**Hand-over after customer visit: roller lever limit switch**

The customer builds machine tools, conveyors and powered gates. He needs a small limit switch with an adjustable roller lever, to tell the control that a moving part has arrived. He takes 200,000 a year.

**Fits existing machines**
- Four mounting holes on 21 x 56 mm, for M4 socket-head screws from the front or M5 screws from behind.
- Lever pivot square to the mounting face, on the centre line, 12.5 mm beyond one pair of holes.
- The dogs have 30° ramps and suit an 18 mm roller. Their track is centred 43 mm above the mounting face, within 1 mm.
- Cable 6 to 9 mm across, wires up to 1.5 mm². The installer supplies and connects it on site.

**Size**
- At most 105 mm long without the lever, 32 mm wide and 55 mm high over the roller.
- At most 90 g; some ride on moving gates.

**Operation**
- Reach adjustable from 30 to 70 mm or more; any rest angle.
- Works in both directions: switches by 25°, resets within 15° of coming back, and travels at least 60° each way.
- Returns to centre unaided in any mounting position.
- At most 8 N at the roller to switch, at 30 mm reach.
- People lean on levers: it must bear 1 N m about the pivot at the end of travel.
- Dogs pass at anything from a 1 mm/s creep to 0.3 m/s.
- 750,000 operations, about 300 each working day for ten years, without attention.

**Electrical**
- One normally open and one normally closed circuit, 4 A at 230 V AC. Control duty only, with a separate fuse.
- Touchable metal must be earthed.

**Environment**
- Oil mist, coolant splash and dust: IP65.
- -10 to +50 °C.

The designer's answer:

**What the dog and the hand ask**

The dog may use 8 N at 30 mm, or 0.24 N m. The hand brings 1 N m; I design for 1.2 N m, which is 50 N at a reach of 24 mm. The hand's load must never reach the contacts.

**1. A separate head in front of the wiring box**

The pivot lies 12.5 mm beyond the holes, so the mechanism sits ahead of the mounting pad. One box for everything would be about 83 mm long, with the shaft through its cover. Wiring it would then always mean taking the hub off the shaft. I bolt a closed head to the end of a 64 mm base instead. Only a 4 mm plunger passes between them.

**2. A cam turns either swing into one push**

The cam is a 7 mm radius disc with a flat 4.6 mm from its axis. Turned either way, a rounded corner pushes the plunger, by 7 - 4.6 = 2.4 mm at most. The corner's centre is 5.4 mm from the axis and starts 3 mm toward the plunger. The contacts trip at 1.3 mm of stroke: asin(4.3/5.4) - asin(3/5.4) = 19°. Play in the cam's square drive adds 1°. From 56° on, the plunger rides on the round of the disc and moves no further, so it needs no overtravel spring.

**3. One torsion spring centres the lever**

A strong spring behind the plunger could press on the cam's flat. But at 50° the contact is only 5.4 x cos 83.8° = 0.6 mm off the axis, so even 30 N mm would take 50 N. It loses.

A torsion spring lies round the shaft instead: 1 mm wire, 7.3 mm mean diameter, 10.5 coils. Its rate is 206,000/(64 x 7.3 x 10.5) = 42 N mm per radian. Wound up by 80°, it gives 58 N mm at rest and about 110 at 70°. Clockwise, a lug on the cam takes the lower leg along. Anticlockwise, a cross pin and a loose driver take the upper leg. The head holds the other leg each time.

**4. The head takes the hand's load**

If the block were the stop, the cam's arm of at most 4.5 mm would put 1200/4.5 = 267 N or more into its nylon rod. So a finger on the cam lands flat on the head at 70°. At 5.6 mm radius that is 214 N on about 5 mm², or 40 MPa; the cast aluminium yields at about 160. The shaft is 420 stainless, which even annealed yields at about 345 MPa, or 200 in shear. Its weakest section in torsion, the 4.42 mm square, sees 1200/(0.208 x 4.42³) = 67 MPa. The hand also bends the 5 mm neck under the hub, 16 mm below the roller's centre: 50 x 16/12.3 = 65 MPa. With 49 MPa of torsion there, that equals 107 MPa in tension.

**5. Contacts that jump**

Contacts fixed to the plunger would be simpler. But a gate creeping at 1 mm/s on a 30 mm lever moves the plunger at about 0.11 mm/s near the trip point, so a 0.5 mm gap would take over 4 s to open, arcing all the while.

Instead, two compressed springs lean from a push rod to a sliding carrier. Past dead centre they throw the carrier 0.5 mm the other way. Its brass bridge leaves two contacts and lands on two others, so each circuit breaks at two gaps. At rest each spring pushes with 3.5 N at a lean of 1.3 in 4.78 mm, which gives about 1 N per contact. A separate reset spring returns the rod.

**6. A lever that slides, on a hub that turns**

The lever is a steel channel between two cheeks of an aluminium hub; the cheeks take the torque. A 68 mm slot round the M4 clamp screw gives 64 mm of slide. The shortest reach is 24 mm, where the roller clears the clamp plate by 0.5 mm. The plate's claws bite into serrations 1 mm apart. For the rest angle, a cup-point set screw bites into the shaft's knurl. At 0.3 m/s the roller's bore rubs at about 0.09 m/s. Even 8 N on its 5 x 7.4 mm then makes only 0.02 MPa m/s, and dry acetal on steel bears about 0.1.

**7. A metal base under a plastic cover**

An all-plastic body would be lighter, but its base would need fourteen threaded inserts. I cast base and head in aluminium and earth them. The cover is flame-retardant glass-filled nylon. The seam runs low, 6 mm up, round the wiring end and climbs to 20.3 mm at the head. With the cover off, the terminals stand clear of the base's walls.

Solid stops set the squeeze: 1 mm gaskets close to 0.8 mm, and the rim between head and base closes from 1.2 to 0.9 mm. An O-ring seals the shaft. A rubber boot with a 5.4 mm throat stretches over the cable. It seals but hardly holds: a tug could pull a live or earth core loose. So a bracket cast on the base reaches 16 mm out under the boot, and a 3.6 mm wide nylon tie straps the cable's sheath to its neck. All rubber is nitrile, for the oil.

**Making 200,000 a year**

- Base, head, head cap, hub: aluminium die castings, then drilled and painted; base and hub are also tapped. They need draft and cored lumps. Plunger guide and shaft bearings are reamed.
- Cam, spring driver: zinc die castings with flat partings, small and accurate as cast.
- Cover, block case and lid, rod, carrier, plunger, roller: injection moulded. The carrier is moulded round the bridge.
- Gaskets, boot, sealing cap: pressed in moulds.
- Lever, clamp plate, terminals, bridge: stamped. The lever is case-hardened to protect its serrations.
- Shaft: turned, with both journals in one chucking.
- Roller pin: cold headed.
- Springs: coiled.
- Label: die-cut film.
- Bought: screws, washers, O-ring, spring pin, silver contact rivets, cable tie.

**Order of assembly**

1. Rivet contacts into bridge and terminals. Lay carrier, rod with reset spring and the two normally closed terminals into the case, then the snap springs and the other two terminals. Heat-stake the lid and add the terminal screws.
2. Screw block and earth screw into the base.
3. Stack cam, return spring and driver in a gripper, wind them to preload and slide them into the head. Push the greased shaft through and press in the cross pin.
4. Fit sealing cap and plunger, then head, gasket, cap and four screws.
5. Snap the boot into the cover and stick on the label; fit gasket, cover and its three screws.
6. Rivet the roller to the lever. Lock the hub on the shaft, then clamp the lever.
7. Test trip angle, contact resistance and insulation. Pack the cable tie loose with the switch.

**Against the brief**

- Holes, pivot, 18 mm roller: met. The roller is centred 43.2 mm up.
- Size: met, at 98.5 mm long (103 with the hub), 28.5 wide and 48 high.
- Mass: missed, at 106 g against 90, cable tie included. That is the price of the metal base and head. Will 106 g do on your gates, or must I work out thinner castings and a lighter lever before release, at some cost in strength? The model has neither yet.
- Reach: met, 24 to 88 mm. The claws hold up to 75 mm; beyond that only friction does.
- Rest angle: met, any angle.
- Switching by 25°: 20° nominal, an estimated 24.6° with all play and friction. To be tested.
- Reset within 15°: 8° nominal, 11° estimated at worst. To be tested.
- Travel: met, 70° each way.
- Unaided return: 58 N mm, less an estimated 18 for the seal and 8 for the extended lever's weight, leaves about 32. A tight seal could use most of that. To be tested.
- Force: spring 73, seal 18 and plunger 16 N mm make 107. With friction I estimate 130, or 4.3 N at 30 mm. To be tested.
- 1 N m at the stop: designed for 1.2; to be tested. At 70 mm reach that is only 17 N, so long levers need care.
- Creep and 0.3 m/s: to be tested.
- 750,000 operations: to be tested. The return spring reaches about 1,240 MPa at the stop, so dogs should not use the full travel.
- One normally open and one normally closed circuit: met. They share the bridge, so both should carry one polarity.
- 4 A at 230 V: the contacts are rated 5 A or more; to be tested.
- Cable of 6 to 9 mm, 1.5 mm² wires: to be tested. The installer straps the cable to the bracket once the cover is on; without the tie, a tug could pull a live or earth core loose. Before release, tie and bracket must hold the thinnest and the thickest cable in a pull test. At short reach the lever's tail lies over the cover, so the lever must be turned aside or taken off for mounting and wiring.
- Earthing: an M3 earth screw is provided; continuity to the head and the lever is to be tested.
- IP65 and -10 to +50 °C: to be tested.

Contact force fades toward dead centre and nothing forces the contacts open. This is a control switch, not a safety switch or an isolator.

design.py (build123d, millimetres) builds the pieces and their assembly, and ends with product, the parts list, where each made piece names the folder of its shop programs. Its other words: bodies: what moves as one, the first standing still; joins: how the copies of a body hold; joints: a tree, each at 0 in the pose drawn; after: joints that move first; holds_by: the pair that keeps a setting, or hand, or load; flexible: thin and springy; stops: copies that meet at the end of a range; followers: pushed along until they touch; springs: their two ends; order: each copy with the way it comes from, and how far; show: about six seconds of the product at work; stands: false if it is held, hung or bolted down; mounted: what a wall, door or bench holds; set: formed after fitting; window: a spring in windows of both bodies; part_of: the larger machine; yearly: how many are made in a year; spec: the ratings, loads, sizes and flows of such a product. Part 1 of 2:

FILE: design.py
"""Adjustable roller lever limit switch: spring-centred rotary head on a double-break snap-action block."""
from math import asin, atan2, cos, degrees, radians, sin, tan

from build123d import *


UP = (Align.CENTER, Align.CENTER, Align.MIN)
DOWN = (Align.CENTER, Align.CENTER, Align.MAX)
DRAFT, FINE_DRAFT, CORE_DRAFT = 1, 0.6, 2
DRILL_POINT = tan(radians(31))

# Enclosure: the mounting face is z = 0, the head lies toward +y
BASE_W, BASE_L, BASE_H = 28.5, 64, 20.3
MOUNT_X, MOUNT_Y, MOUNT_D, MOUNT_TAP = 21, 56, 4.2, 10
LEDGE_H, LEDGE_Y, RELIEF = 7.4, -24.5, 0.4
MOUNTS = [(side * MOUNT_X / 2, y, top) for side in (-1, 1) for y, top in ((-MOUNT_Y / 2, LEDGE_H), (MOUNT_Y / 2, BASE_H))]
SEAM_Z, SEAM_Y, SEAM_R = 6, 24.7, 13
GASKET_T, GASKET_GAP = 1, 0.8
SPACER_D, COLUMN_W = 4.8, 7.4
FLOOR_Z, ROOM_W, ROOM_L, BAY_R, BAY_Y = 1.8, 24, 44.6, 6, 23.7
COVER_H, COVER_L, WALL = 25, 48.2, 1.8
COVER_W = BASE_W - 2 * COVER_H * tan(radians(DRAFT))
TONGUE_W, TONGUE_Y, END_LEAN = 13, BASE_L / 2, 10
COVER_SCREWS = [(-MOUNT_X / 2, -20.6), (MOUNT_X / 2, -20.6)]
TONGUE_SCREW = (0, MOUNT_Y / 2)
COVER_SEAT = COVER_H - 1.4
SPACERS = [(*at, SEAM_Z + GASKET_GAP) for at in COVER_SCREWS] + [(*TONGUE_SCREW, BASE_H + GASKET_GAP)]
LABEL_W, LABEL_L, LABEL_T, LABEL_R = 22, 26, 0.2, 1.5
CABLE_Z, AXIS_Z = 15.2, 10.2
HEAD_SEAT = Plane(origin=(0, BASE_L / 2, AXIS_Z), x_dir=(1, 0, 0), z_dir=(0, 1, 0))
BOOT_HOLE, CABLE_D, GUIDE_D, GUIDE_L = 11, 9, 4, 9
HEAD_HOLLOW = (27.2, 8, 4, 6.5)  # y, width, length and depth
LEDGE_HOLLOW = (-27.7, 12.5, 5, 4.9)
TIE_W, TIE_END, TIE_FOOT, TIE_TOP = 9, -48, 4.4, 9  # bracket for a cable tie 3.6 wide
TIE_Y, TIE_ROOM, TIE_NECK = -44.5, 4, 6.4
EARTH, EARTH_Z, FENCE_T, FENCE_H = (0, -14.9), 7.4, 1.2, 2.6
EARTH_DEEP, TONGUE_DEEP, BLOCK_DEEP, HEAD_DEEP, RUN_OUT = 4.6, 6.3, 4.1, 5.7, 0.6  # tapped depths, and the drill beyond them

# Head: its origin is where the axes of shaft and plunger cross.
# Turned either way, the cam drives the plunger and winds up the return spring: clockwise its lug takes the lower leg along,
# anticlockwise cross pin and driver take the upper one. The other leg stays where the head stops it.
SHAFT_Y = MOUNT_Y / 2 + 12.5
HEAD_W, HEAD_BACK, HEAD_FRONT = 20, BASE_L / 2 - SHAFT_Y, 6.5
BOSS_W, BOSS_TOP = 13, 17
CAP_T, CAP_SEAT, HEAD_SCREWS = 3.5, 2, 13.2
HEAD_HOLE, BAND_W, BAND_TOP = 2.2, 1.3, 15.6  # the screws' holes and the cap's gasket
SPIGOT_D, SPIGOT_H, SEAL_T, SEAL_GAP = 14.2, 0.8, 1.2, 0.9
WELL_W, WELL_FOOT, WELL_TOP, WELL_BACK = 9, -6.1, 12.8, -4.6  # the spring's pocket
WING_W, WING_H, STOP_Y = 15, 9, -1  # the cam's pocket
SHAFT_D, SHAFT_TOP, KNURL_D, NECK_D, NECK_W = 6, 27, 5.9, 5, 1.3
JOURNAL_D, JOURNAL_Z, FOOT_D, FOOT_FLOOR, SHAFT_FOOT, SHAFT_PLAY = 7, 12.7, 4, -8.6, -8.4, 0.04
ARBOR_D, SQUARE_W, SQUARE_PLAY, SQUARE_Z, SQUARE_TOP = 5.9, 4.5, 0.08, -5.85, -1.9
LEAD_IN_D, REAM_STOCK, FOOT_CHAMFER, TIP_D, TIP_L = 7.6, 0.2, 0.5, 5.1, 1
GROOVE_D, GROOVE_W, GROOVE_Z = 5.4, 1.3, 15  # for O-ring 5.3 x 1
CROSS_D, CROSS_L, CROSS_WALL, CROSS_REACH, CROSS_Z = 1.5, 6, 0.3, 4.2, 11.7  # spring pin ISO 8752
CAM_R, CAM_FLAT, NOSE_R, CAM_TOP, CAM_T = 7, 4.6, 1.6, -2.2, 1.8
COIL_ROOM, LUG_R, LUG_W, LUG_H, FINGER_H = 4.5, 5.7, 1.6, 1.6, 4.4
DRIVER_D, DRIVER_Z, DRIVER_T, DOG_H = 8, 10, 0.9, 1.5
PLUNGER_D, PLUNGER_HEAD = 11, 1.5
WIRE_D, COIL_D, COIL_PITCH, KNEE_R, PRELOAD = 1, 7.3, 1.02, 1.5, 80  # return spring: 58 N mm at rest, 109 at the stops
LOW_LEG, LOW_REACH, TOP_LEG, TOP_REACH = 202, 6.9, 57, 6.3  # its legs' bearings and radii
KNEE = degrees(asin(KNEE_R / (COIL_D / 2 + KNEE_R)))
KNEE_END = (COIL_D / 2 + KNEE_R) * cos(radians(KNEE))
COILS = 11 + (TOP_LEG - LOW_LEG - 2 * KNEE) / 360
LOW_Z = SQUARE_TOP + WIRE_D / 2 + 0.03
TOP_Z = LOW_Z + COILS * COIL_PITCH
SWING, STROKE = 70, CAM_R - CAM_FLAT

# Hub and lever: y counts from the shaft, z from the mounting face
HUB_W, HUB_BACK, HUB_FRONT, HUB_Z, HUB_TOP = 19, -5.8, 14.4, 29.5, 40.5
CHIN_Y, CHIN_Z = 6.2, 33.7
CLAMP_Y, REACH = 8.2, 24
LEVER_L, LEVER_W, LEVER_T, LEVER_TOP, END_W = 105, 16.2, 1, 39.4, 13
FLANGE_H, FLANGE_END, LEVER_BEND = 2.2, 10, 0.5
LEVER_NOSE = REACH + END_W / 2
LEVER_MID = LEVER_NOSE - LEVER_L / 2
SLOT_W, SLOT_R, SLIDE = 5.4, 2, 64
SLOT_L, SLOT_MID = SLIDE + 4, CLAMP_Y - SLIDE / 2
TOOTH_PITCH, TOOTH_W, TOOTH_H, TEETH, CLAW_TOOTH = 1, 0.85, 0.23, 54, 2
PLATE_W, PLATE_T, PLATE_FRONT, PLATE_HOLE, PLATE_R, EYE_D, EYE_Y = 16, 1.2, 14.5, 4.5, 1.5, 7.5, 0.6
CLAW_Y, CLAW_BEND, CLAW_ANGLE = -4.9, 0.6, 50
CLAW_ROOT = CLAW_Y + CLAW_BEND * sin(radians(CLAW_ANGLE))
TOOTH_YS = [CLAW_Y + (CLAW_TOOTH - n) * TOOTH_PITCH for n in range(TEETH)]
LOCK_D, LOCK_T, EARTH_LOCK_D, EARTH_LOCK_T = 7, 1.2, 5.6, 1  # DIN 7980 M4 and M3
SET_D, SET_L, SET_Z = 4, 6, 33.3  # ISO 4029
BORE_END = AXIS_Z + SHAFT_TOP - (SHAFT_D - REAM_STOCK - TIP_D) / 2 * DRILL_POINT
ROLLER_D, ROLLER_W, ROLLER_LIFT, TROUGH_R, RIBS = 18, 6.2, 0.6, 6.1, 6
PIN_HEAD_D, PIN_HEAD_H, RIVET_D, RIVET_H = 8, 1, 4.2, 1.9
PIN_D, PIN_L, TAIL_D, RIVET_HOLE = 5, ROLLER_W + 2 * ROLLER_LIFT + 0.2, 3, 3.2

# Switch block: its origin is on the plunger's axis, midway between the fixed contacts.
# Terminals 1 and 2, toward the cable, are normally closed; past dead centre the snap springs throw the bridge onto 3 and 4.
CASE_W, CASE_BACK, CASE_FRONT, CASE_WALL = 19.4, -11.7, 21, 1.2
CASE_FOOT, CASE_FLOOR, CASE_TOP, LID_T, LID_SEAT = -3.7, -2.4, 7.2, 1.1, 1.6
CHAMBER_W, RESET_Y, CHANNEL_W, KEEL_L = 15, 12.3, 5.4, 12.3
CHAMBER_L = RESET_Y - CASE_BACK - 2 * CASE_WALL
BLOCK_SCREWS = [(-7, 18.3), (7, 18.3)]
DOWEL, DOWEL_D, DOWEL_DEEP = (0, -7.5), 2.5, 2.2
STUDS, STUD_D, STUD_HOLE, STUD_HEAD_D, STUD_HEAD_H = [(-8.7, 0), (8.7, 0)], 1.6, 1.7, 2.6, 0.6
CONTACT_X, CONTACT_GAP, CONTACT_D, CONTACT_HOLE, FIXED_H, MOVING_H = 5.4, 0.5, 3, 1.6, 1, 0.6
BRIDGE_L, BRIDGE_W, BRIDGE_T, WAIST = 14.2, 4, 0.5, 2
TERMINAL_W, TERMINAL_T, TERMINAL_BEND, TERMINAL_END, TERMINAL_Y, COLLAR_H = 6, 0.8, 0.8, 11.6, 7.5, 1
LEG_Y = CONTACT_GAP / 2 + BRIDGE_T / 2 + MOVING_H + FIXED_H
SILVER_T, DOME_R, UPSET_D, UPSET_H = 0.5, 6, 2.3, 0.45  # fixed contact rivet
WASHER_T = 0.6
STEM_W, CARRIER_H, YOKE_Y, YOKE_T, YOKE_ROOM, GUIDE_PLAY = 2.4, 4.6, 4, 1.1, 0.4, 0.15
ROD_D, ROD_END, COLLAR_Y, COLLAR_W, COLLAR_T = 3, 23.5, 18.5, 8.2, 1
TRIP = 1.3  # stroke to the snap springs' dead centre
YOKE_SEAT = Vector(5.7, 8.4)
ROD_SEAT = Vector(1.1, YOKE_SEAT.Y + TRIP)
SEAT_HALF, SEAT_FALL = 1.4, 0.5  # the ridge that a snap spring rocks on

RESET_SPRING = {"wire": 0.45, "outer": 4.6, "active_coils": 4.5, "free_length": 8.8, "fitted_length": COLLAR_Y - RESET_Y}
SNAP_SPRING = {"wire": 0.35, "outer": 2.6, "active_coils": 6.5, "free_length": 6.5, "fitted_length": (YOKE_SEAT - ROD_SEAT).length}


def across(y, z=0):
    """The upright plane at y; it faces the cable end."""
    return Plane(origin=(0, y, z), x_dir=(1, 0, 0), z_dir=(0, -1, 0))


def above_seam(lift):
    """All that lies more than lift above the base's rim."""
    crest = SEAM_Y - lift * tan(radians(22.5))
    with BuildPart() as space:
        with BuildSketch(Plane.YZ) as side:
            Polygon((LEDGE_Y, SEAM_Z + lift), (crest - BASE_H + SEAM_Z, SEAM_Z + lift), (crest, BASE_H + lift),
                    (BASE_L, BASE_H + lift), (BASE_L, 2 * COVER_H), (LEDGE_Y, 2 * COVER_H), align=None)
            fillet(side.vertices().group_by(Axis.Y)[0].sort_by(Axis.X)[-1], SEAM_R - lift)
        extrude(amount=BASE_W, both=True)
    return space.part


def room():
    """Plan of the wiring room, with a column in each corner at the cable end."""
    with BuildSketch() as plan:
        Rectangle(ROOM_W, ROOM_L)
        with Locations(*COVER_SCREWS):
            Rectangle(COLUMN_W, COLUMN_W, mode=Mode.SUBTRACT)
        fillet(plan.vertices().group_by(Axis.Y)[1].sort_by(Axis.X)[1:3], 2.8)
        fillet(plan.vertices().group_by(Axis.Y)[0] + plan.vertices().group_by(Axis.X)[0] + plan.vertices().group_by(Axis.X)[-1], 0.8)
    return plan.sketch


def cover_plan(z):
    """The cover's outline at height z. Its shoulders and its tongue lean away from the head."""
    draft, lean = (COVER_H - z) * tan(radians(DRAFT)), (BASE_H + GASKET_GAP - z) * tan(radians(END_LEAN))
    with BuildSketch() as plan:
        with Locations((0, (lean - draft) / 2)):
            RectangleRounded(COVER_W + 2 * draft, COVER_L + draft + lean, 1 + draft)
        Rectangle(TONGUE_W + 2 * draft, TONGUE_Y + lean, align=(Align.CENTER, Align.MIN))
        fillet(plan.vertices().group_by(Axis.Y)[-2].sort_by(Axis.X)[1:3], 3)
        fillet(plan.vertices().group_by(Axis.Y)[-1], 2)
    return plan.sketch


def tapped(d, pitch, depth):
    """A blind ISO metric thread below z = 0, with the tap drill's run-out and point."""
    r, end = (d - pitch) / 2, -depth - RUN_OUT
    with BuildPart() as hole:
        with BuildSketch(Plane.XZ):
            Polygon((0, 0), (0, end - r * DRILL_POINT), (r, end), (r, -depth), (d / 2, -depth), (d / 2, 0), align=None)
        revolve()
    return hole.part


def guide_core():
    with BuildPart() as core:
        Cone(GUIDE_D / 2 - 0.5, GUIDE_D / 2 - 0.2, GUIDE_L, align=DOWN)
    return core.part


def tie_bracket():
    """It reaches out under the boot. A tie round cable and neck takes the cable's pull."""
    root, front = 1 - BASE_L / 2, TIE_Y + TIE_ROOM / 2
    with BuildPart() as bracket:
        with BuildSketch():
            with Locations((0, (root + TIE_END) / 2)):
                RectangleRounded(TIE_W, root - TIE_END, 0.5)
        extrude(amount=BASE_H / 2, taper=DRAFT)
        with BuildSketch():  # a notch in each side for the tie
            with Locations((0, TIE_Y)), GridLocations(TIE_W, 0, 2, 1):
                RectangleRounded(TIE_W - TIE_NECK, TIE_ROOM, 0.4)
        extrude(amount=BASE_H / 2, taper=-DRAFT, mode=Mode.SUBTRACT)
        with BuildSketch(Plane.YZ):  # its underside leaves room for the tie above the machine's face
            Polygon((root, LEDGE_H), (front - 0.2, LEDGE_H), (front - 0.3, TIE_TOP), (TIE_END - 1, TIE_TOP),
                    (TIE_END - 1, TIE_FOOT), (root - 6, TIE_FOOT), (root, 0.2), align=None)
        extrude(amount=BASE_W, both=True, mode=Mode.INTERSECT)
    return bracket.part


def base_casting():
    with BuildPart() as base:
        with BuildSketch():
            with Locations((0, 1)):
                Rectangle(BASE_W, BASE_L + 2)
        extrude(amount=BASE_H, taper=DRAFT)
        split(bisect_by=HEAD_SEAT, keep=Keep.BOTTOM)
        fillet(base.edges().filter_by_position(Axis.Z, 1, BASE_H - 1), 1.8)
        add(above_seam(0), mode=Mode.SUBTRACT)
        with Locations((0, LEDGE_Y, LEDGE_H)):
            Box(BASE_W, BASE_W, BASE_H, align=(Align.CENTER, Align.MAX, Align.MIN), mode=Mode.SUBTRACT)
        Box(2 * BASE_W, COVER_L, 2 * RELIEF, mode=Mode.SUBTRACT)
        with BuildSketch(Plane.XY.offset(FLOOR_Z)) as plan:
            add(room())
            with Locations((0, BAY_Y)):  # a bay lets the push rod down to the plunger
                Circle(BAY_R, align=(Align.CENTER, Align.MAX))
            fillet(plan.vertices().filter_by_position(Axis.Y, ROOM_L / 2 - 0.1, ROOM_L / 2 + 0.1).sort_by(Axis.X)[1:3], 1)
        extrude(amount=BASE_H, taper=-1.5, mode=Mode.SUBTRACT)
        fillet(base.faces().filter_by(Plane.XY).filter_by_position(Axis.Z, 1, 2).edges(), 0.8)
        with BuildSketch(Plane.XY.offset(AXIS_Z + CASE_FOOT)):  # three seats for the switch block
            for x, y in BLOCK_SCREWS:
                SlotCenterPoint((x, y + 2.5), (x, y), 5)
            SlotCenterPoint((0, CASE_BACK), DOWEL, 5)
        extrude(amount=FLOOR_Z - AXIS_Z - CASE_FOOT, taper=-CORE_DRAFT)
        with BuildSketch(Plane.XY.offset(EARTH_Z)):  # earth boss
            with Locations((0, EARTH[1] + TERMINAL_W / 2)):
                RectangleRounded(TERMINAL_W + 0.4, TERMINAL_W + 1, 0.5, align=(Align.CENTER, Align.MAX))
        extrude(amount=FLOOR_Z - EARTH_Z, taper=-CORE_DRAFT)
        with BuildSketch(Plane.XY.offset(EARTH_Z + FENCE_H)):  # this fence and the block's wall trap wire and washers
            with Locations((0, EARTH[1] - (TERMINAL_W + FENCE_T) / 2 - 0.25)):
                RectangleRounded(TERMINAL_W + 2, FENCE_T, 0.5)
        extrude(amount=FLOOR_Z - EARTH_Z - FENCE_H, taper=-CORE_DRAFT)
        with Locations(*SPACERS):  # the cover is screwed down on three spacers, which set the gasket's squeeze
            Cylinder(SPACER_D / 2, GASKET_GAP, align=DOWN)
        for y, width, length, depth in (HEAD_HOLLOW, LEDGE_HOLLOW):  # both ends are cored from behind
            with BuildSketch():
                with Locations((0, y)):
                    RectangleRounded(width, length, 1.5)
            extrude(amount=depth, taper=3, mode=Mode.SUBTRACT)
            fillet(base.edges(Select.LAST).group_by(Axis.Z)[-1], 0.8)
        for x, y, top in MOUNTS:
            with Locations((x, y, top)):
                Cone(1.9 - top * tan(radians(1.5)), 1.9, top, align=DOWN, mode=Mode.SUBTRACT)
                Cone(1.5, 2.5, 1, align=DOWN, mode=Mode.SUBTRACT)
        with Locations(HEAD_SEAT):  # plunger guide, and the seat of sealing cap and spigot
            add(guide_core(), mode=Mode.SUBTRACT)
            Hole(SPIGOT_D / 2 + 0.1, SPIGOT_H + SEAL_GAP)
        add(tie_bracket())
    return base.part


def make_base():
    with BuildPart() as base:
        add(base_casting())
        with GridLocations(MOUNT_X, MOUNT_Y, 2, 2):  # for ISO 4762 M4 from the front, or ISO M5 from behind
            Hole(MOUNT_D / 2)
            Cylinder(2.5, MOUNT_TAP, align=UP, mode=Mode.SUBTRACT)
        with Locations(*COVER_SCREWS):
            Hole(1.5)
        for at, depth in ((SPACERS[-1], TONGUE_DEEP), ((*EARTH, EARTH_Z), EARTH_DEEP)):
            with Locations(at):
                add(tapped(3, 0.5, depth), mode=Mode.SUBTRACT)
        with Locations(*[(x, y, AXIS_Z + CASE_FOOT) for x, y in BLOCK_SCREWS]):
            add(tapped(2, 0.4, BLOCK_DEEP), mode=Mode.SUBTRACT)
        with Locations((*DOWEL, AXIS_Z + CASE_FOOT)):
            Hole(DOWEL_D / 2, DOWEL_DEEP)
        with Locations(HEAD_SEAT):
            Hole(GUIDE_D / 2, GUIDE_L)
            with GridLocations(HEAD_SCREWS, HEAD_SCREWS, 2, 2):
                add(tapped(2, 0.4, HEAD_DEEP), mode=Mode.SUBTRACT)
    return base.part


def cover_hollow():
    with BuildPart() as hollow:
        with BuildSketch(Plane.XY.offset(COVER_H - WALL)):
            add(room())
        extrude(amount=-COVER_H, taper=-DRAFT)
        fillet(hollow.edges().group_by(Axis.Z)[-1], 0.6)
    return hollow.part


def make_cover():
    with BuildPart() as cover:
        for z in (0, COVER_H):
            with BuildSketch(Plane.XY.offset(z)):
                add(cover_plan(z))
        loft(ruled=True)
        fillet(cover.edges().group_by(Axis.Z)[-1], 0.3)
        add(above_seam(GASKET_GAP), mode=Mode.INTERSECT)
        add(cover_hollow(), mode=Mode.SUBTRACT)
        with BuildSketch(Plane.XY.offset(COVER_H)):
            RectangleRounded(LABEL_W + 0.4, LABEL_L + 0.4, LABEL_R + 0.2)
        extrude(amount=-LABEL_T, mode=Mode.SUBTRACT)
        with BuildSketch(Plane.XY.offset(COVER_SEAT)):
            with Locations(*COVER_SCREWS, TONGUE_SCREW):
                Circle(2.9)
        extrude(amount=WALL, mode=Mode.SUBTRACT)
        with BuildSketch(Plane.XY.offset(COVER_SEAT)):
            with Locations(*COVER_SCREWS, TONGUE_SCREW):
                Circle(1.6)
        extrude(amount=-COVER_H, taper=-FINE_DRAFT, mode=Mode.SUBTRACT)
        with Locations(across(-COVER_L / 2, CABLE_Z)):
            Hole(BOOT_HOLE / 2, 2 * WALL)
    return cover.part


def make_gasket():
    with BuildPart() as gasket:
        with BuildSketch():
            add(cover_plan(BASE_H + GASKET_T))
            add(room(), mode=Mode.SUBTRACT)
            with Locations(*COVER_SCREWS, TONGUE_SCREW):
                Circle(SPACER_D / 2, mode=Mode.SUBTRACT)
        extrude(amount=COVER_H)
        add(above_seam(0), mode=Mode.INTERSECT)
        add(above_seam(GASKET_T), mode=Mode.SUBTRACT)
    return gasket.part


def make_label():
    with BuildPart() as label:
        with BuildSketch():
            RectangleRounded(LABEL_W, LABEL_L, LABEL_R)
        extrude(amount=LABEL_T)
    return label.part


def make_boot():
    """z runs out from the cover's end wall. The throat stretches over cables of 6 to 9."""
    bore, neck, flange = CABLE_D / 2, BOOT_HOLE / 2 + 0.25, BOOT_HOLE / 2 + 1
    with BuildPart() as boot:
        with BuildSketch(Plane.XZ) as side:
            Polygon((bore, 0), (7.5, 0), (7.4, 3.8), (5.2, 5.1), (5.2, 5.9), (6.9, 6), (6.8, 7.9), (4.9, 9.3), (4.9, 10.1),
                    (6.5, 10.2), (6.4, 12.1), (4.6, 13.5), (4.6, 14.3), (5.9, 14.4), (5.3, 18), (3.1, 18), (2.7, 14), align=None)
            fillet(side.vertices().filter_by_position(Axis.Y, 1, 21).filter_by_position(Axis.X, 4, 8), 0.4)
            Polygon((bore, 0), (bore + 0.2, -WALL - 1.6), (flange - 0.8, -WALL - 1.6), (flange, -WALL - 0.8), (flange, -WALL), (neck, -WALL), (neck, 0), align=None)  # groove and inner flange
        revolve()
    return boot.part


def head_outline():
    half = HEAD_W / 2
    with BuildSketch() as outline:
        Rectangle(HEAD_W, HEAD_W)
        Polygon((-BOSS_W / 2, half), (BOSS_W / 2, half), (BOSS_W / 2 - 0.5, BOSS_TOP), (0.5 - BOSS_W / 2, BOSS_TOP), align=None)
        fillet(outline.vertices().filter_by(lambda v: abs(v.X) != BOSS_W / 2), 0.7)
    return outline.sketch


def pocket(width, foot, top, back):
    """A core that reaches from the head's front to y = back."""
    with BuildPart() as core:
        with BuildSketch(across(HEAD_FRONT, (foot + top) / 2)):
            RectangleRounded(width, top - foot, 0.8)
        extrude(amount=HEAD_FRONT - back, taper=DRAFT)
        fillet(core.edges().group_by(Axis.Y)[0], 0.5)
    return core.part


def pocket_mouth(margin, top):
    with BuildSketch() as mouth:
        RectangleRounded(WING_W + 2 * margin, WING_H + 2 * margin, 0.8 + margin)
        with Locations((0, top)):
            RectangleRounded(WELL_W + 2 * margin, top - WELL_FOOT + margin, 0.8 + margin, align=(Align.CENTER, Align.MAX))
    return mouth.sketch


def clockwise_of(bearing, shift):
    """All on the clockwise side of a radial line that is shifted anticlockwise."""
    with BuildSketch() as half:
        with Locations(Rot(0, 0, bearing) * Pos(0, shift)):
            Rectangle(2 * HEAD_W, HEAD_W, align=(Align.CENTER, Align.MAX))
    return half.sketch


def leg_pocket():
    """The spring's lower leg rests on its slanted floor."""
    with BuildPart() as core:
        add(pocket(WING_W, -WING_H / 2, CAM_TOP + LUG_H + 0.5, WELL_BACK))
        with BuildSketch():
            add(clockwise_of(LOW_LEG, WIRE_D / 2))
            Circle(LUG_R + 0.2)
        extrude(amount=WING_H, both=True, mode=Mode.INTERSECT)
    return core.part


def head_core():
    with BuildPart() as core:
        add(pocket(WELL_W, WELL_FOOT, WELL_TOP, WELL_BACK))
        add(pocket(WING_W, -WING_H / 2, WING_H / 2, STOP_Y))  # its floor stops the cam's finger
        add(pocket(WING_W, -WING_H / 2, CAM_TOP + 0.5, -CAM_R - 0.3))
        add(leg_pocket())
    return core.part


def head_casting():
    with BuildPart() as head:
        with BuildSketch(across(HEAD_FRONT)):
            add(head_outline())
        extrude(amount=HEAD_FRONT - HEAD_BACK, taper=DRAFT)
        with BuildPart(mode=Mode.SUBTRACT):  # the boss ends in a cone toward the cover
            with Locations((0, 0, HEAD_W / 2 - 0.1)):
                Box(HEAD_W, HEAD_W, HEAD_W / 2, align=(Align.CENTER, Align.MAX, Align.MIN))
                Cone(8.3, 6.8, HEAD_W / 2, align=UP, mode=Mode.SUBTRACT)
        with Locations(across(HEAD_BACK)):  # spigot
            Cylinder(SPIGOT_D / 2, SPIGOT_H, align=UP)
        add(head_core(), mode=Mode.SUBTRACT)
        with BuildSketch(across(0.4 - CAM_FLAT)):  # bore for the plunger
            Circle(PLUNGER_D / 2 + 0.25)
        extrude(amount=HEAD_W, taper=-CORE_DRAFT, mode=Mode.SUBTRACT)
    return head.part


def make_head():
    with BuildPart() as head:
        add(head_casting())
        with Locations((0, 0, BOSS_TOP)):  # the shaft's two greased bearings, H7, with a lead-in for its O-ring
            CounterSinkHole(JOURNAL_D / 2, LEAD_IN_D / 2, BOSS_TOP - CROSS_Z, 60)
            Hole(FOOT_D / 2, BOSS_TOP - FOOT_FLOOR - RUN_OUT)
            Hole((FOOT_D - REAM_STOCK) / 2, BOSS_TOP - FOOT_FLOOR)
        with Locations(across(0)):
            with GridLocations(HEAD_SCREWS, HEAD_SCREWS, 2, 2):
                Hole(HEAD_HOLE / 2)
    return head.part


def cap_recess():
    """The gasket's seat. Round the screws the cap stands on the head."""
    with BuildPart() as recess:
        with BuildSketch(across(0)):
            add(pocket_mouth(BAND_W + 0.2, BAND_TOP))
            with Locations((0, HEAD_W)):
                Rectangle(HEAD_W, HEAD_W + 0.4)
        extrude(amount=-GASKET_GAP)
    return recess.part


def cap_casting():
    """Its inner face is y = 0."""
    with BuildPart() as cap:
        with BuildSketch(across(0)):
            add(head_outline())
        extrude(amount=-CAP_T, taper=DRAFT)
        with BuildSketch(across(CAP_SEAT)):
            with Locations((-HEAD_W / 2, -HEAD_W / 2), (HEAD_W / 2, -HEAD_W / 2)):
                RectangleRounded(11.4, 11.4, 2.2)
            with Locations((-HEAD_SCREWS / 2, HEAD_SCREWS / 2), (HEAD_SCREWS / 2, HEAD_SCREWS / 2)):
                Circle(2.15)  # the upper screws are sunk
        extrude(amount=-CAP_T, taper=-CORE_DRAFT, mode=Mode.SUBTRACT)
        add(cap_recess(), mode=Mode.SUBTRACT)
    return cap.part


def make_head_cap():
    with BuildPart() as cap:
        add(cap_casting())
        with Locations(across(0)):
            with GridLocations(HEAD_SCREWS, HEAD_SCREWS, 2, 2):
                Hole(HEAD_HOLE / 2)
    return cap.part


def make_head_gasket():
    """It lies on the head at y = 0, inside the four screws."""
    with BuildPart() as gasket:
        with BuildSketch(across(0)):
            add(pocket_mouth(BAND_W, BAND_TOP))
            add(pocket_mouth(0, WELL_TOP), mode=Mode.SUBTRACT)
            with GridLocations(HEAD_SCREWS, HEAD_SCREWS, 2, 2):
                RectangleRounded(HEAD_HOLE, HEAD_HOLE, 0.8, mode=Mode.SUBTRACT)
        extrude(amount=-GASKET_T)
    return gasket.part


def make_shaft():
    foot, journal = (FOOT_D - SHAFT_PLAY) / 2, (JOURNAL_D - SHAFT_PLAY) / 2
    with BuildPart() as shaft:
        with BuildSketch(Plane.XZ):  # foot, spring's arbor, journal, and the hub's knurled seat
            Polygon((0, SHAFT_FOOT), (foot, SHAFT_FOOT), (foot, SQUARE_Z), (ARBOR_D / 2, SQUARE_Z), (ARBOR_D / 2, JOURNAL_Z),
                    (journal, JOURNAL_Z), (journal, BOSS_TOP), (KNURL_D / 2, BOSS_TOP), (KNURL_D / 2, SHAFT_TOP - TIP_L),
                    (TIP_D / 2, SHAFT_TOP), (0, SHAFT_TOP), align=None)
            with Locations((GROOVE_D / 2, GROOVE_Z)):
                Rectangle(journal, GROOVE_W, align=(Align.MIN, Align.CENTER), mode=Mode.SUBTRACT)
            with Locations((NECK_D / 2, BOSS_TOP)):
                Rectangle(journal, NECK_W, align=Align.MIN, mode=Mode.SUBTRACT)
        revolve()
        chamfer(shaft.edges().group_by(Axis.Z)[0], FOOT_CHAMFER)
        with BuildSketch(Plane.XY.offset(SQUARE_Z)):  # a square drives the cam
            Circle(journal)
            Rectangle(SQUARE_W - SQUARE_PLAY, SQUARE_W - SQUARE_PLAY, mode=Mode.SUBTRACT)
        extrude(amount=SQUARE_TOP - SQUARE_Z, mode=Mode.SUBTRACT)
        with Locations(across(CROSS_REACH, CROSS_Z)):  # the cross pin is pressed to the floor of this hole
            Cylinder(CROSS_D / 2, CROSS_L, align=UP, mode=Mode.SUBTRACT)
    return shaft.part


def make_cam():
    with BuildPart() as cam:
        with BuildSketch(Plane.XY.offset(CAM_TOP)) as profile:
            Circle(CAM_R)
            add(clockwise_of(0, -CAM_FLAT), mode=Mode.SUBTRACT)
            fillet(profile.vertices().group_by(Axis.Y)[0], NOSE_R)
        extrude(amount=-CAM_T)
        with BuildSketch(Plane.XY.offset(CAM_TOP)) as finger:  # at each end of the swing one flank lands flat on the head
            Circle(CAM_R - 0.1)
            Circle(COIL_ROOM, mode=Mode.SUBTRACT)
            for end in (-SWING, SWING):
                add(clockwise_of(end, STOP_Y), mode=Mode.SUBTRACT)
            fillet(finger.vertices(), 0.3)
        extrude(amount=FINGER_H, taper=FINE_DRAFT)
        with BuildSketch(Plane.XY.offset(CAM_TOP)) as lug:  # behind the spring's lower leg
            Circle(LUG_R)
            Circle(COIL_ROOM, mode=Mode.SUBTRACT)
            with Locations(Rot(0, 0, LOW_LEG) * Pos(0, WIRE_D / 2)):
                Rectangle(CAM_R, LUG_W, align=Align.MIN, mode=Mode.INTERSECT)
            fillet(lug.vertices(), 0.3)
        extrude(amount=LUG_H)
        with Locations((0, 0, SQUARE_Z)):  # the hub carries shaft and spring
            Cone(3.85, 3.95, SQUARE_TOP - SQUARE_Z, align=UP)
        with BuildSketch():
            RectangleRounded(SQUARE_W, SQUARE_W, 0.3)
        extrude(amount=SQUARE_Z, mode=Mode.SUBTRACT)
    return cam.part


def make_spring_driver():
    """Loose on the shaft; its tab rests on the wall of the spring's pocket."""
    with BuildPart() as driver:
        with BuildSketch(Plane.XY.offset(DRIVER_Z)):
            Circle(TOP_REACH)
            Rectangle(WELL_W, WELL_W, align=Align.MIN, mode=Mode.INTERSECT)
            add(clockwise_of(TOP_LEG, WIRE_D / 2), mode=Mode.INTERSECT)
            Circle(DRIVER_D / 2)
        extrude(amount=DRIVER_T)
        with BuildSketch(Plane.XY.offset(DRIVER_Z)):  # a finger behind the spring's upper leg
            Circle(TOP_REACH)
            Circle(COIL_ROOM, mode=Mode.SUBTRACT)
            with Locations(Rot(0, 0, TOP_LEG) * Pos(0, -WIRE_D / 2)):
                Rectangle(WELL_W, LUG_W, align=(Align.MIN, Align.MAX), mode=Mode.INTERSECT)
        extrude(amount=-DOG_H)
        with BuildSketch(Plane.XY.offset(DRIVER_Z + DRIVER_T)):  # a dog ahead of the cross pin
            with Locations((-CROSS_D / 2, 0)):
                Rectangle(WELL_W, WELL_W, align=(Align.MAX, Align.MIN))
            Circle(DRIVER_D / 2, mode=Mode.INTERSECT)
        extrude(amount=DOG_H)
        add(pocket(WELL_W, WELL_FOOT, WELL_TOP, WELL_BACK), mode=Mode.INTERSECT)
        with Locations((0, 0, DRIVER_Z)):
            Hole(SHAFT_D / 2)
    return driver.part


def spring_leg(reach, side):
    """It points along x; its knee runs into the coil, toward y or away from it."""
    with BuildPart() as leg:
        with BuildLine():
            straight = Line((reach, 0), (KNEE_END, 0))
            JernArc(straight @ 1, straight % 1, KNEE_R, side * (KNEE - 80))
        with BuildSketch(Plane.YZ.offset(reach)):
            Circle(WIRE_D / 2)
        sweep()
    return leg.part


def make_return_spring():
    wall = 2 * (LOW_Z - SQUARE_TOP)
    with BuildPart() as spring:
        with Locations((0, 0, SQUARE_TOP)):
            add(ring(COIL_D + wall, COIL_D - wall, TOP_Z - LOW_Z + wall))
        for z, bearing, reach, side in ((LOW_Z, LOW_LEG, LOW_REACH, 1), (TOP_Z, TOP_LEG, TOP_REACH, -1)):
            with Locations(Location((0, 0, z), bearing)):
                add(spring_leg(reach, side))
    return spring.part


def make_plunger():
    with BuildPart() as plunger:
        Cylinder(PLUNGER_D / 2, PLUNGER_HEAD, align=UP)
        Cone(1.98, 1.86, SHAFT_Y - CAM_FLAT - ROD_END, align=UP)
        chamfer(plunger.edges().group_by(Axis.Z)[-1], 0.6)
    return plunger.part


def make_sealing_cap():
    """Squeezed by the spigot, its rim seals the head to the base; its greased lip lies lightly on the plunger."""
    rim, lip = SPIGOT_D / 2 - 0.1, GUIDE_D / 2 - 0.17
    with BuildPart() as cap:
        with BuildSketch(Plane.XZ):
            Polygon((rim - 1.6, 0), (rim, 0), (rim, SEAL_T), (rim - 1.6, SEAL_T), (lip, 1.5), (lip, 1.1), (lip + 0.5, 0.6), align=None)
        revolve()
    return cap.part


def hub_block():
    with BuildPart() as block:
        with BuildSketch(Plane.XY.offset(HUB_TOP)):
            with Locations((0, (HUB_FRONT + HUB_BACK) / 2)):
                RectangleRounded(HUB_W, HUB_FRONT - HUB_BACK, 0.8)
        extrude(amount=HUB_Z - HUB_TOP, taper=DRAFT)
        with BuildSketch(Plane.YZ):
            Polygon((CHIN_Y, HUB_Z), (HUB_FRONT, HUB_Z), (HUB_FRONT, CHIN_Z), align=None)
        extrude(amount=HUB_W, both=True, mode=Mode.SUBTRACT)
    return block.part


def hub_casting():
    seat, groove = LEVER_TOP - LEVER_T, LEVER_TOP - FLANGE_H - 0.1
    cheek, land = LEVER_W / 2 + 0.2, LEVER_W / 2 - LEVER_T - 0.2
    with BuildPart() as hub:
        add(hub_block())
        with BuildSketch(Plane.XZ):  # the lever's channel between two cheeks
            Polygon((0, seat), (land - 0.4, seat), (land, groove), (cheek, groove), (cheek + 0.1, HUB_TOP), (0, HUB_TOP), align=None)
            mirror(about=Plane.YZ)
        extrude(amount=HUB_W, both=True, mode=Mode.SUBTRACT)
        with BuildSketch(Plane.XY.offset(seat)):  # cored pockets
            with Locations((0, CLAMP_Y)), GridLocations(8.8, 0, 2, 1):
                SlotOverall(8, 2, rotation=90)
        extrude(amount=-4, taper=3, mode=Mode.SUBTRACT)
        with Locations((0, 0, HUB_Z)):
            Cone(SHAFT_D / 2 - 0.4, SHAFT_D / 2 - 0.75, seat - HUB_Z, align=UP, mode=Mode.SUBTRACT)
    return hub.part


def make_hub():
    drilled = (SHAFT_D - REAM_STOCK) / 2
    with BuildPart() as hub:
        add(hub_casting())
        with BuildSketch(Plane.XZ):  # the bore ends in a cone that sits on the shaft's tip
            Polygon((0, HUB_Z), (SHAFT_D / 2, HUB_Z), (SHAFT_D / 2, BORE_END - 0.5), (drilled, BORE_END - 0.5), (drilled, BORE_END),
                    (0, BORE_END + drilled * DRILL_POINT), align=None)
        revolve(mode=Mode.SUBTRACT)
        with Locations((0, CLAMP_Y, HUB_TOP)):
            Hole(2)
        with Locations(Plane(origin=(0, 0, SET_Z), z_dir=(1, 0, 0))):
            Cylinder(SET_D / 2, HUB_W, align=UP, mode=Mode.SUBTRACT)  # tapped for the set screw
    return hub.part


def channel(inset):
    """What the lever's outer face, or a face inset from it, wraps round."""
    with BuildSketch() as section:
        with Locations((0, -LEVER_W)):
            RectangleRounded(LEVER_W - 2 * inset, 2 * (LEVER_W - inset), LEVER_BEND + LEVER_T - inset)
    return section.sketch


def serrations():
    with BuildPart() as grooves:
        with BuildSketch(Plane.YZ):
            with Locations(*[(y, 0) for y in TOOTH_YS]):
                Polygon((-TOOTH_W / 2, 0), (0, -TOOTH_H), (TOOTH_W / 2, 0), align=None)
        extrude(amount=LEVER_W / 2, both=True)
    return grooves.part


def make_lever():
    """Its top is z = 0."""
    with BuildPart() as lever:
        with BuildSketch(across(LEVER_MID)):
            add(channel(0))
            add(channel(LEVER_T), mode=Mode.SUBTRACT)
            Rectangle(LEVER_W, 2 * FLANGE_H, mode=Mode.INTERSECT)
        extrude(amount=LEVER_L / 2 - FLANGE_END, both=True)
        with BuildSketch():
            with Locations((0, LEVER_MID)):
                SlotOverall(LEVER_L, END_W, rotation=90)
        extrude(amount=-LEVER_T)
        with BuildSketch():
            with Locations((0, SLOT_MID)):
                RectangleRounded(SLOT_W, SLOT_L, SLOT_R)
            with Locations((0, REACH)):
                Circle(RIVET_HOLE / 2)
        extrude(amount=-LEVER_T, mode=Mode.SUBTRACT)
        add(serrations(), mode=Mode.SUBTRACT)
    return lever.part


def make_clamp_plate():
    """Its underside is z = 0. Two claws dip into the serrations."""
    with BuildPart() as plate:
        with BuildSketch() as plan:
            with Locations((0, CLAW_ROOT)):
                Rectangle(PLATE_W, PLATE_FRONT - CLAW_ROOT, align=(Align.CENTER, Align.MIN))
            fillet(plan.vertices().group_by(Axis.Y)[-1], PLATE_R)
            with Locations((0, EYE_Y)):
                Circle(EYE_D / 2, mode=Mode.SUBTRACT)
            with Locations((0, CLAMP_Y)):
                Circle(PLATE_HOLE / 2, mode=Mode.SUBTRACT)
        extrude(amount=PLATE_T)
        with BuildSketch(across(CLAW_ROOT, PLATE_T / 2)):
            Rectangle(PLATE_W, PLATE_T)
            Rectangle(SLOT_W, PLATE_T, mode=Mode.SUBTRACT)
        revolve(axis=Axis((0, CLAW_ROOT, -CLAW_BEND), (1, 0, 0)), revolution_arc=CLAW_ANGLE)
    return plate.part


def make_roller():
    with BuildPart() as roller:
        Cylinder(ROLLER_D / 2, ROLLER_W)
        fillet(roller.edges().filter_by(GeomType.CIRCLE), 0.5)
        with BuildSketch(Plane.XZ):  # a trough in each face
            with Locations((TROUGH_R, 0)), GridLocations(0, ROLLER_W, 1, 2):
                RectangleRounded(3, 4.2, 1.2)
        revolve(mode=Mode.SUBTRACT)
        with PolarLocations(TROUGH_R, RIBS):  # ribs across the troughs
            Box(3.6, 0.9, ROLLER_W - 1)
        Cylinder(4.4, ROLLER_W + 2 * ROLLER_LIFT)
        Hole(PIN_D / 2 + 0.1)
    return roller.part


def make_roller_pin(riveted=True):
    """Its shoulder stands on the lever at z = 0."""
    with BuildPart() as pin:
        Cylinder(PIN_D / 2, PIN_L, align=UP)
        with Locations((0, 0, PIN_L)):
            Cylinder(PIN_HEAD_D / 2, PIN_HEAD_H, align=UP)
        fillet(pin.edges().group_by(Axis.Z)[-1], 0.3)
        if riveted:
            Cylinder(RIVET_HOLE / 2, LEVER_T, align=DOWN)
            with Locations((0, 0, -LEVER_T)):
                Cylinder(RIVET_D / 2, RIVET_H, align=DOWN)
        else:
            Cylinder(TAIL_D / 2, (LEVER_T * RIVET_HOLE ** 2 + RIVET_H * RIVET_D ** 2) / TAIL_D ** 2, align=DOWN)
    return pin.part


def block_plan():
    with BuildSketch() as plan:
        with Locations((0, CASE_BACK)):
            RectangleRounded(CASE_W, CASE_FRONT - CASE_BACK, 1.5, align=(Align.CENTER, Align.MIN))
    return plan.sketch


def make_block_case(staked=True):
    depth, guide = CASE_TOP - CASE_FLOOR, (ROD_D + GUIDE_PLAY) / 2
    with BuildPart() as case:
        with BuildSketch(Plane.XY.offset(CASE_TOP)):
            add(block_plan())
        extrude(amount=CASE_FOOT - CASE_TOP, taper=FINE_DRAFT)
        with BuildSketch(Plane.XY.offset(CASE_FLOOR)) as rooms:  # contact chamber and spring chamber
            with Locations((0, CASE_BACK + CASE_WALL)):
                Rectangle(CHAMBER_W, CHAMBER_L, align=(Align.CENTER, Align.MIN))
            with Locations((0, RESET_Y)):
                Rectangle(CASE_W - 2 * CASE_WALL, CASE_FRONT - CASE_WALL - RESET_Y, align=(Align.CENTER, Align.MIN))
            with Locations(*BLOCK_SCREWS):
                Rectangle(5, 5, mode=Mode.SUBTRACT)
            fillet(rooms.vertices(), 0.5)
        extrude(amount=depth, taper=-FINE_DRAFT, mode=Mode.SUBTRACT)
        with BuildSketch(Plane.XY.offset(CASE_FLOOR)):  # four posts guide the carrier and hold the terminals' legs
            with GridLocations(STEM_W + GUIDE_PLAY + 2, 4.8, 2, 2):
                Rectangle(2, 2.6)
        extrude(amount=CARRIER_H, taper=FINE_DRAFT)
        with BuildSketch(Plane.XY.offset(CASE_FLOOR)):
            with GridLocations(2 * CONTACT_X, 2 * LEG_Y + TERMINAL_T, 2, 2):
                Rectangle(TERMINAL_W + 0.2, TERMINAL_T)
        extrude(amount=depth, taper=-FINE_DRAFT, mode=Mode.SUBTRACT)
        for end, drop in ((TERMINAL_END, TERMINAL_T), (LEG_Y + TERMINAL_T + TERMINAL_BEND, TERMINAL_T + TERMINAL_BEND)):
            with BuildSketch(Plane.XY.offset(CASE_TOP)):  # ledges for the terminals' pads, relieved at their bends
                with GridLocations(2 * CONTACT_X, LEG_Y + end, 2, 2):
                    Rectangle(TERMINAL_W + 0.3, end - LEG_Y + 0.3)
            extrude(amount=-drop, mode=Mode.SUBTRACT)
        with BuildSketch(across(CASE_FRONT)):  # the rod's two guides
            Circle(guide)
            Polygon((-guide, 0), (guide, 0), (guide + 0.1, CASE_TOP), (-guide - 0.1, CASE_TOP), align=None)
        extrude(amount=CASE_FRONT - YOKE_SEAT.Y, mode=Mode.SUBTRACT)
        with Locations(*[(x, y, CASE_TOP) for x, y in BLOCK_SCREWS]):
            Cone(1.1, 1.2, CASE_TOP - CASE_FOOT, align=DOWN, mode=Mode.SUBTRACT)
        with Locations((*DOWEL, CASE_FOOT)):  # a dowel places the block in the base
            Cylinder(DOWEL_D / 2 - 0.04, DOWEL_DEEP - 0.4, align=DOWN)
        chamfer(case.edges().group_by(Axis.Z)[0], 0.3)
        with Locations(*[(x, y, CASE_TOP) for x, y in STUDS]):  # two studs are heat-staked over the lid
            if staked:
                Cylinder(STUD_HOLE / 2, LID_T, align=UP)
                with Locations((0, 0, LID_T)):
                    Cylinder(STUD_HEAD_D / 2, STUD_HEAD_H, align=UP)
            else:
                Cylinder(STUD_D / 2, (LID_T * STUD_HOLE ** 2 + STUD_HEAD_H * STUD_HEAD_D ** 2) / STUD_D ** 2, align=UP)
    return case.part


def make_block_lid():
    """Its underside is z = 0."""
    bay = TERMINAL_W / 2 + 0.2
    with BuildPart() as lid:
        with BuildSketch():
            add(block_plan())
            for back, front in ((CASE_BACK - 1, bay - TERMINAL_Y), (3.6, TERMINAL_Y + bay)):  # the terminals' bays; the rear pair opens toward the cable
                with Locations((0, (back + front) / 2)), GridLocations(CASE_W, 0, 2, 1):
                    RectangleRounded(CASE_W - 2 * (CONTACT_X - bay), front - back, 0.4, mode=Mode.SUBTRACT)
            with Locations(*STUDS):
                Circle(STUD_HOLE / 2 + 0.9)
                Circle(STUD_HOLE / 2, mode=Mode.SUBTRACT)
        extrude(amount=LID_T)
        with Locations(*BLOCK_SCREWS):
            Cylinder(2.3, LID_SEAT, align=UP)
            Hole(1.15)
        with BuildSketch(Plane.XY.offset(LID_T)):  # two barriers part the circuits; the front pair's cores lie in the channel between them
            with Locations((0, -2.8)):
                Rectangle(CASE_W - 2, 1)
                Rectangle(CHANNEL_W, 1, mode=Mode.SUBTRACT)
        extrude(amount=3.3, taper=DRAFT)
        with BuildSketch():  # a spine between the terminals' pads takes the screwdriver's torque
            with Locations((0, (CASE_BACK + RESET_Y) / 2)):
                Rectangle(2 * CONTACT_X - TERMINAL_W - 0.2, CHAMBER_L - 0.2)
        extrude(amount=-TERMINAL_T)
        with BuildSketch():  # a keel keeps the carrier down and parts the poles
            Rectangle(1.4, KEEL_L)
        extrude(amount=CARRIER_H / 2 + 0.1 - CASE_TOP, taper=DRAFT)
        with BuildSketch():  # tongues close the rod's guides and locate the lid
            with Locations((0, RESET_Y - CASE_WALL / 2), (0, CASE_FRONT - CASE_WALL / 2)):
                Rectangle(ROD_D + GUIDE_PLAY + 0.1, CASE_WALL - 0.2)
        extrude(amount=(ROD_D + GUIDE_PLAY) / 2 - CASE_TOP, taper=DRAFT)
    return lid.part


def spring_peg():
    with BuildPart() as peg:
        with Locations((-SEAT_FALL, 0, 0)):
            Cone(1, 0.45, 1.2, align=UP, rotation=(0, 90, 0))
    return peg.part


def make_push_rod():
    x, y, neck, tip = ROD_SEAT.X, ROD_SEAT.Y, ROD_SEAT.X - SEAT_FALL, ROD_SEAT.Y - 1.1
    with BuildPart() as rod:
        with BuildSketch():
            Polygon((0, tip), (neck, tip), (x, y), (neck, y + SEAT_HALF), (neck, y + 2), (0, y + 2), align=None)
        extrude(amount=1.35, both=True)
        with Locations(ROD_SEAT):
            add(spring_peg())
        mirror(about=Plane.YZ)
        with BuildSketch(across(ROD_END)):
            Circle(ROD_D / 2)
        extrude(amount=ROD_END - y - 1.6)
        with BuildSketch(across(COLLAR_Y)):  # the wide collar runs on the case's floor and keeps the rod from rolling
            RectangleRounded(COLLAR_W, CARRIER_H, 0.3)
        extrude(amount=-COLLAR_T)
    return rod.part


def make_bridge():
    with BuildPart() as bridge:
        with BuildSketch(Plane.XZ) as outline:
            Rectangle(BRIDGE_L, BRIDGE_W)
            with GridLocations(0, 2 * WAIST, 1, 2):  # the waist keys it into the carrier
                Rectangle(WAIST, WAIST, mode=Mode.SUBTRACT)
            fillet(outline.vertices(), 0.4)
            with GridLocations(2 * CONTACT_X, 0, 2, 1):
                Circle(CONTACT_HOLE / 2, mode=Mode.SUBTRACT)
        extrude(amount=BRIDGE_T / 2, both=True)
    return bridge.part


def make_carrier():
    """A yoke for the snap springs, on a stem that is moulded over the bridge. Its arms stay clear of the case as the springs spread them."""
    x, y, arm, side = YOKE_SEAT.X, YOKE_SEAT.Y, YOKE_SEAT.X + SEAT_FALL, CHAMBER_W / 2 - YOKE_ROOM
    with BuildPart() as carrier:
        with BuildSketch():
            Polygon((0, -5), (STEM_W / 2, -5), (STEM_W / 2, YOKE_Y), (side, YOKE_Y), (side, y + SEAT_HALF), (arm, y + SEAT_HALF), (x, y),
                    (arm, y - SEAT_HALF), (arm - 3, YOKE_Y + YOKE_T), (0, YOKE_Y + YOKE_T), align=None)
        extrude(amount=CARRIER_H / 2, both=True)
        with Locations(Location(YOKE_SEAT, (0, 0, 180))):
            add(spring_peg())
        mirror(about=Plane.YZ)
        with Locations((0, -CONTACT_GAP / 2)):
            add(make_bridge(), mode=Mode.SUBTRACT)
    return carrier.part


def make_terminal():
    with BuildPart() as terminal:
        with BuildSketch(Plane.YZ):
            with Locations((LEG_Y, CASE_TOP)):
                RectangleRounded(CHAMBER_L, CHAMBER_L, TERMINAL_BEND + TERMINAL_T, align=(Align.MIN, Align.MAX))
            offset(amount=-TERMINAL_T, mode=Mode.SUBTRACT)
            with Locations((TERMINAL_END, CASE_FLOOR)):
                Rectangle(CHAMBER_L, CHAMBER_L, align=(Align.MAX, Align.MIN), mode=Mode.INTERSECT)
        extrude(amount=TERMINAL_W / 2, both=True)
        with Locations((0, TERMINAL_Y, CASE_TOP - TERMINAL_T)):  # extruded collar, tapped ISO M3
            Cylinder((3 + TERMINAL_T) / 2, COLLAR_H, align=DOWN)
            Hole(1.5)
        with Locations(across(LEG_Y)):
            Hole(CONTACT_HOLE / 2)
    return terminal.part


def ring(outer, bore, height):
    with BuildPart() as tube:
        Cylinder(outer / 2, height, align=UP)
        Hole(bore / 2)
    return tube.part


def coil(spring):
    return ring(spring["outer"], spring["outer"] - 2 * spring["wire"], spring["fitted_length"])


def make_reset_spring():
    return coil(RESET_SPRING)


def make_snap_spring():
    return coil(SNAP_SPRING)


def make_moving_contact():
    """As riveted, with a flat face on each side of the bridge."""
    with BuildPart() as rivet:
        Cylinder(CONTACT_HOLE / 2, BRIDGE_T)
        with Locations(*[(0, 0, side * (BRIDGE_T + MOVING_H) / 2) for side in (-1, 1)]):
            Cylinder(CONTACT_D / 2, MOVING_H)
        fillet(rivet.edges().group_by(Axis.Z)[0] + rivet.edges().group_by(Axis.Z)[-1], 0.3)
    return rivet.part


def make_contact_shank():
    """As riveted, with its end upset behind the terminal."""
    with BuildPart() as shank:
        Cylinder(CONTACT_D / 2, FIXED_H - SILVER_T, align=UP)
        Cylinder(CONTACT_HOLE / 2, TERMINAL_T, align=DOWN)
        with Locations((0, 0, -TERMINAL_T)):
            Cylinder(UPSET_D / 2, UPSET_H, align=DOWN)
    return shank.part


def make_fixed_contact():
    with BuildPart() as face:
        with Locations((0, 0, FIXED_H)):
            Cylinder(CONTACT_D / 2, SILVER_T, align=DOWN)
            Sphere(DOME_R, align=DOWN, mode=Mode.INTERSECT)
    return face.part


def make_cross_pin():
    with BuildPart() as pin:
        Cylinder(CROSS_D / 2, CROSS_L, align=DOWN)
        chamfer(pin.edges().filter_by(GeomType.CIRCLE), 0.35, CROSS_WALL / 2)
        Hole(CROSS_D / 2 - CROSS_WALL)
        Box(0.18, CROSS_D, CROSS_L, align=(Align.CENTER, Align.MAX, Align.MAX), mode=Mode.SUBTRACT)
    return pin.part


def pan_screw(d, length):
    head_d, head_h = {2: (4, 1.6), 3: (5.6, 2.4), 4: (7, 2.6)}[d]  # ISO 7045; M4 to JIS B 1111
    with BuildPart() as screw:
        Cylinder(head_d / 2, head_h, align=UP)
        fillet(screw.edges().group_by(Axis.Z)[-1], 0.55 * head_h)
        Cylinder(d / 2, length, align=DOWN)
        chamfer(screw.edges().group_by(Axis.Z)[0], 0.12 * d)
        for plane in (Plane.XZ, Plane.YZ):  # cross recess
            with BuildSketch(plane):
                Polygon((-0.28 * head_d, head_h), (0, 0.15 * head_h), (0.28 * head_d, head_h), align=None)
            extrude(amount=0.12 * d, both=True, mode=Mode.SUBTRACT)
    return screw.part


def make_set_screw():
    with BuildPart() as screw:  # its cup point bites into the shaft's knurl
        Cylinder(SET_D / 2, SET_L, align=DOWN)
        chamfer(screw.edges().group_by(Axis.Z)[0], 0.75)
        with Locations((0, 0, -SET_L)):
            Cone(1.15, 0, 0.65, align=UP, mode=Mode.SUBTRACT)
        with BuildSketch():
            RegularPolygon(1, 6, major_radius=False)
        extrude(amount=-2.5, mode=Mode.SUBTRACT)
    return screw.part


def make_clamp_washer():
    with BuildPart() as washer:
        with BuildSketch():
            RectangleRounded(TERMINAL_W, TERMINAL_W, 0.4)
        extrude(amount=WASHER_T)
        Hole(1.6)
    return washer.part


def lock_washer(d, t):
    with BuildPart() as washer:  # pressed flat
        add(ring(d, d - 2 * t, t))
        with Locations(Location((d / 2, 0, t / 2), (30, 0, 0))):
            Box(d / 2, 0.12 * t + 0.1, 4 * t, mode=Mode.SUBTRACT)
    return washer.part


def o_ring(bore, cord):
    with BuildPart() as seal:
        Torus((bore + cord) / 2, cord / 2)
    return seal.part

if __name__ == "__main__":
    head, block = Pos(0, SHAFT_Y, AXIS_Z), Pos(0, 0, AXIS_Z)
    hub, lever = Pos(0, SHAFT_Y, 0), Pos(0, SHAFT_Y, LEVER_TOP)
    to_head, to_cable, to_side = Rot(-90, 0, 0), Rot(90, 0, 0), Rot(0, 90, 0)
    poles = [block * Pos(x, 0, 0) * Rot(0, 0, turn) for turn in (180, 0) for x in (-CONTACT_X, CONTACT_X)]
    lean = degrees(atan2(TRIP, YOKE_SEAT.X - ROD_SEAT.X))
    clamp_washer = make_clamp_washer()
    assembly = Compound(children=[
        make_base(),  # Base-1
        make_gasket(),  # Cover gasket-1
        make_cover(),  # Cover-1
        Pos(0, 0, COVER_H - LABEL_T) * make_label(),  # Label-1
        Pos(0, -COVER_L / 2, COVER_H) * Rot(-DRAFT, 0, 0) * Pos(0, 0, CABLE_Z - COVER_H) * to_cable * make_boot(),  # Cable boot-1
        *[Pos(x, y, COVER_SEAT) * pan_screw(3, 22) for x, y in COVER_SCREWS],  # Long cover screw
        Pos(*TONGUE_SCREW, COVER_SEAT) * pan_screw(3, 8),  # Short cover screw-1
        head * make_head(),  # Head-1
        head * Pos(0, HEAD_FRONT, 0) * make_head_gasket(),  # Head gasket-1
        head * Pos(0, HEAD_FRONT, 0) * make_head_cap(),  # Head cap-1
        *[head * Pos(0, HEAD_FRONT + CAP_SEAT, 0) * to_head * at * pan_screw(2, 22) for at in GridLocations(HEAD_SCREWS, HEAD_SCREWS, 2, 2)],  # Head screw
        head * Pos(0, HEAD_BACK - SPIGOT_H - SEAL_GAP, 0) * to_head * make_sealing_cap(),  # Sealing cap-1
        head * Pos(0, -CAM_FLAT, 0) * to_cable * make_plunger(),  # Plunger-1
        head * make_shaft(),  # Shaft-1
        head * Pos(0, 0, GROOVE_Z) * o_ring(GROOVE_D, 1),  # Shaft O-ring-1
        head * Pos(0, CROSS_REACH, CROSS_Z) * to_head * make_cross_pin(),  # Cross pin-1
        head * make_cam(),  # Cam-1
        head * make_spring_driver(),  # Spring driver-1
        head * make_return_spring(),  # Return spring-1
        hub * make_hub(),  # Hub-1
        hub * Pos(KNURL_D / 2 + SET_L, 0, SET_Z) * to_side * make_set_screw(),  # Set screw-1
        lever * make_lever(),  # Lever-1
        lever * make_clamp_plate(),  # Clamp plate-1
        lever * Pos(0, CLAMP_Y, PLATE_T) * lock_washer(LOCK_D, LOCK_T),  # Lock washer-1
        lever * Pos(0, CLAMP_Y, PLATE_T + LOCK_T) * pan_screw(4, 10),  # Clamp screw-1
        lever * Pos(0, REACH, ROLLER_LIFT + ROLLER_W / 2 + 0.1) * make_roller(),  # Roller-1
        lever * Pos(0, REACH, 0) * make_roller_pin(),  # Roller pin-1
        block * make_block_case(),  # Block case-1
        block * Pos(0, 0, CASE_TOP) * make_block_lid(),  # Block lid-1
        *[block * Pos(x, y, CASE_TOP + LID_SEAT) * pan_screw(2, 16) for x, y in BLOCK_SCREWS],  # Block screw
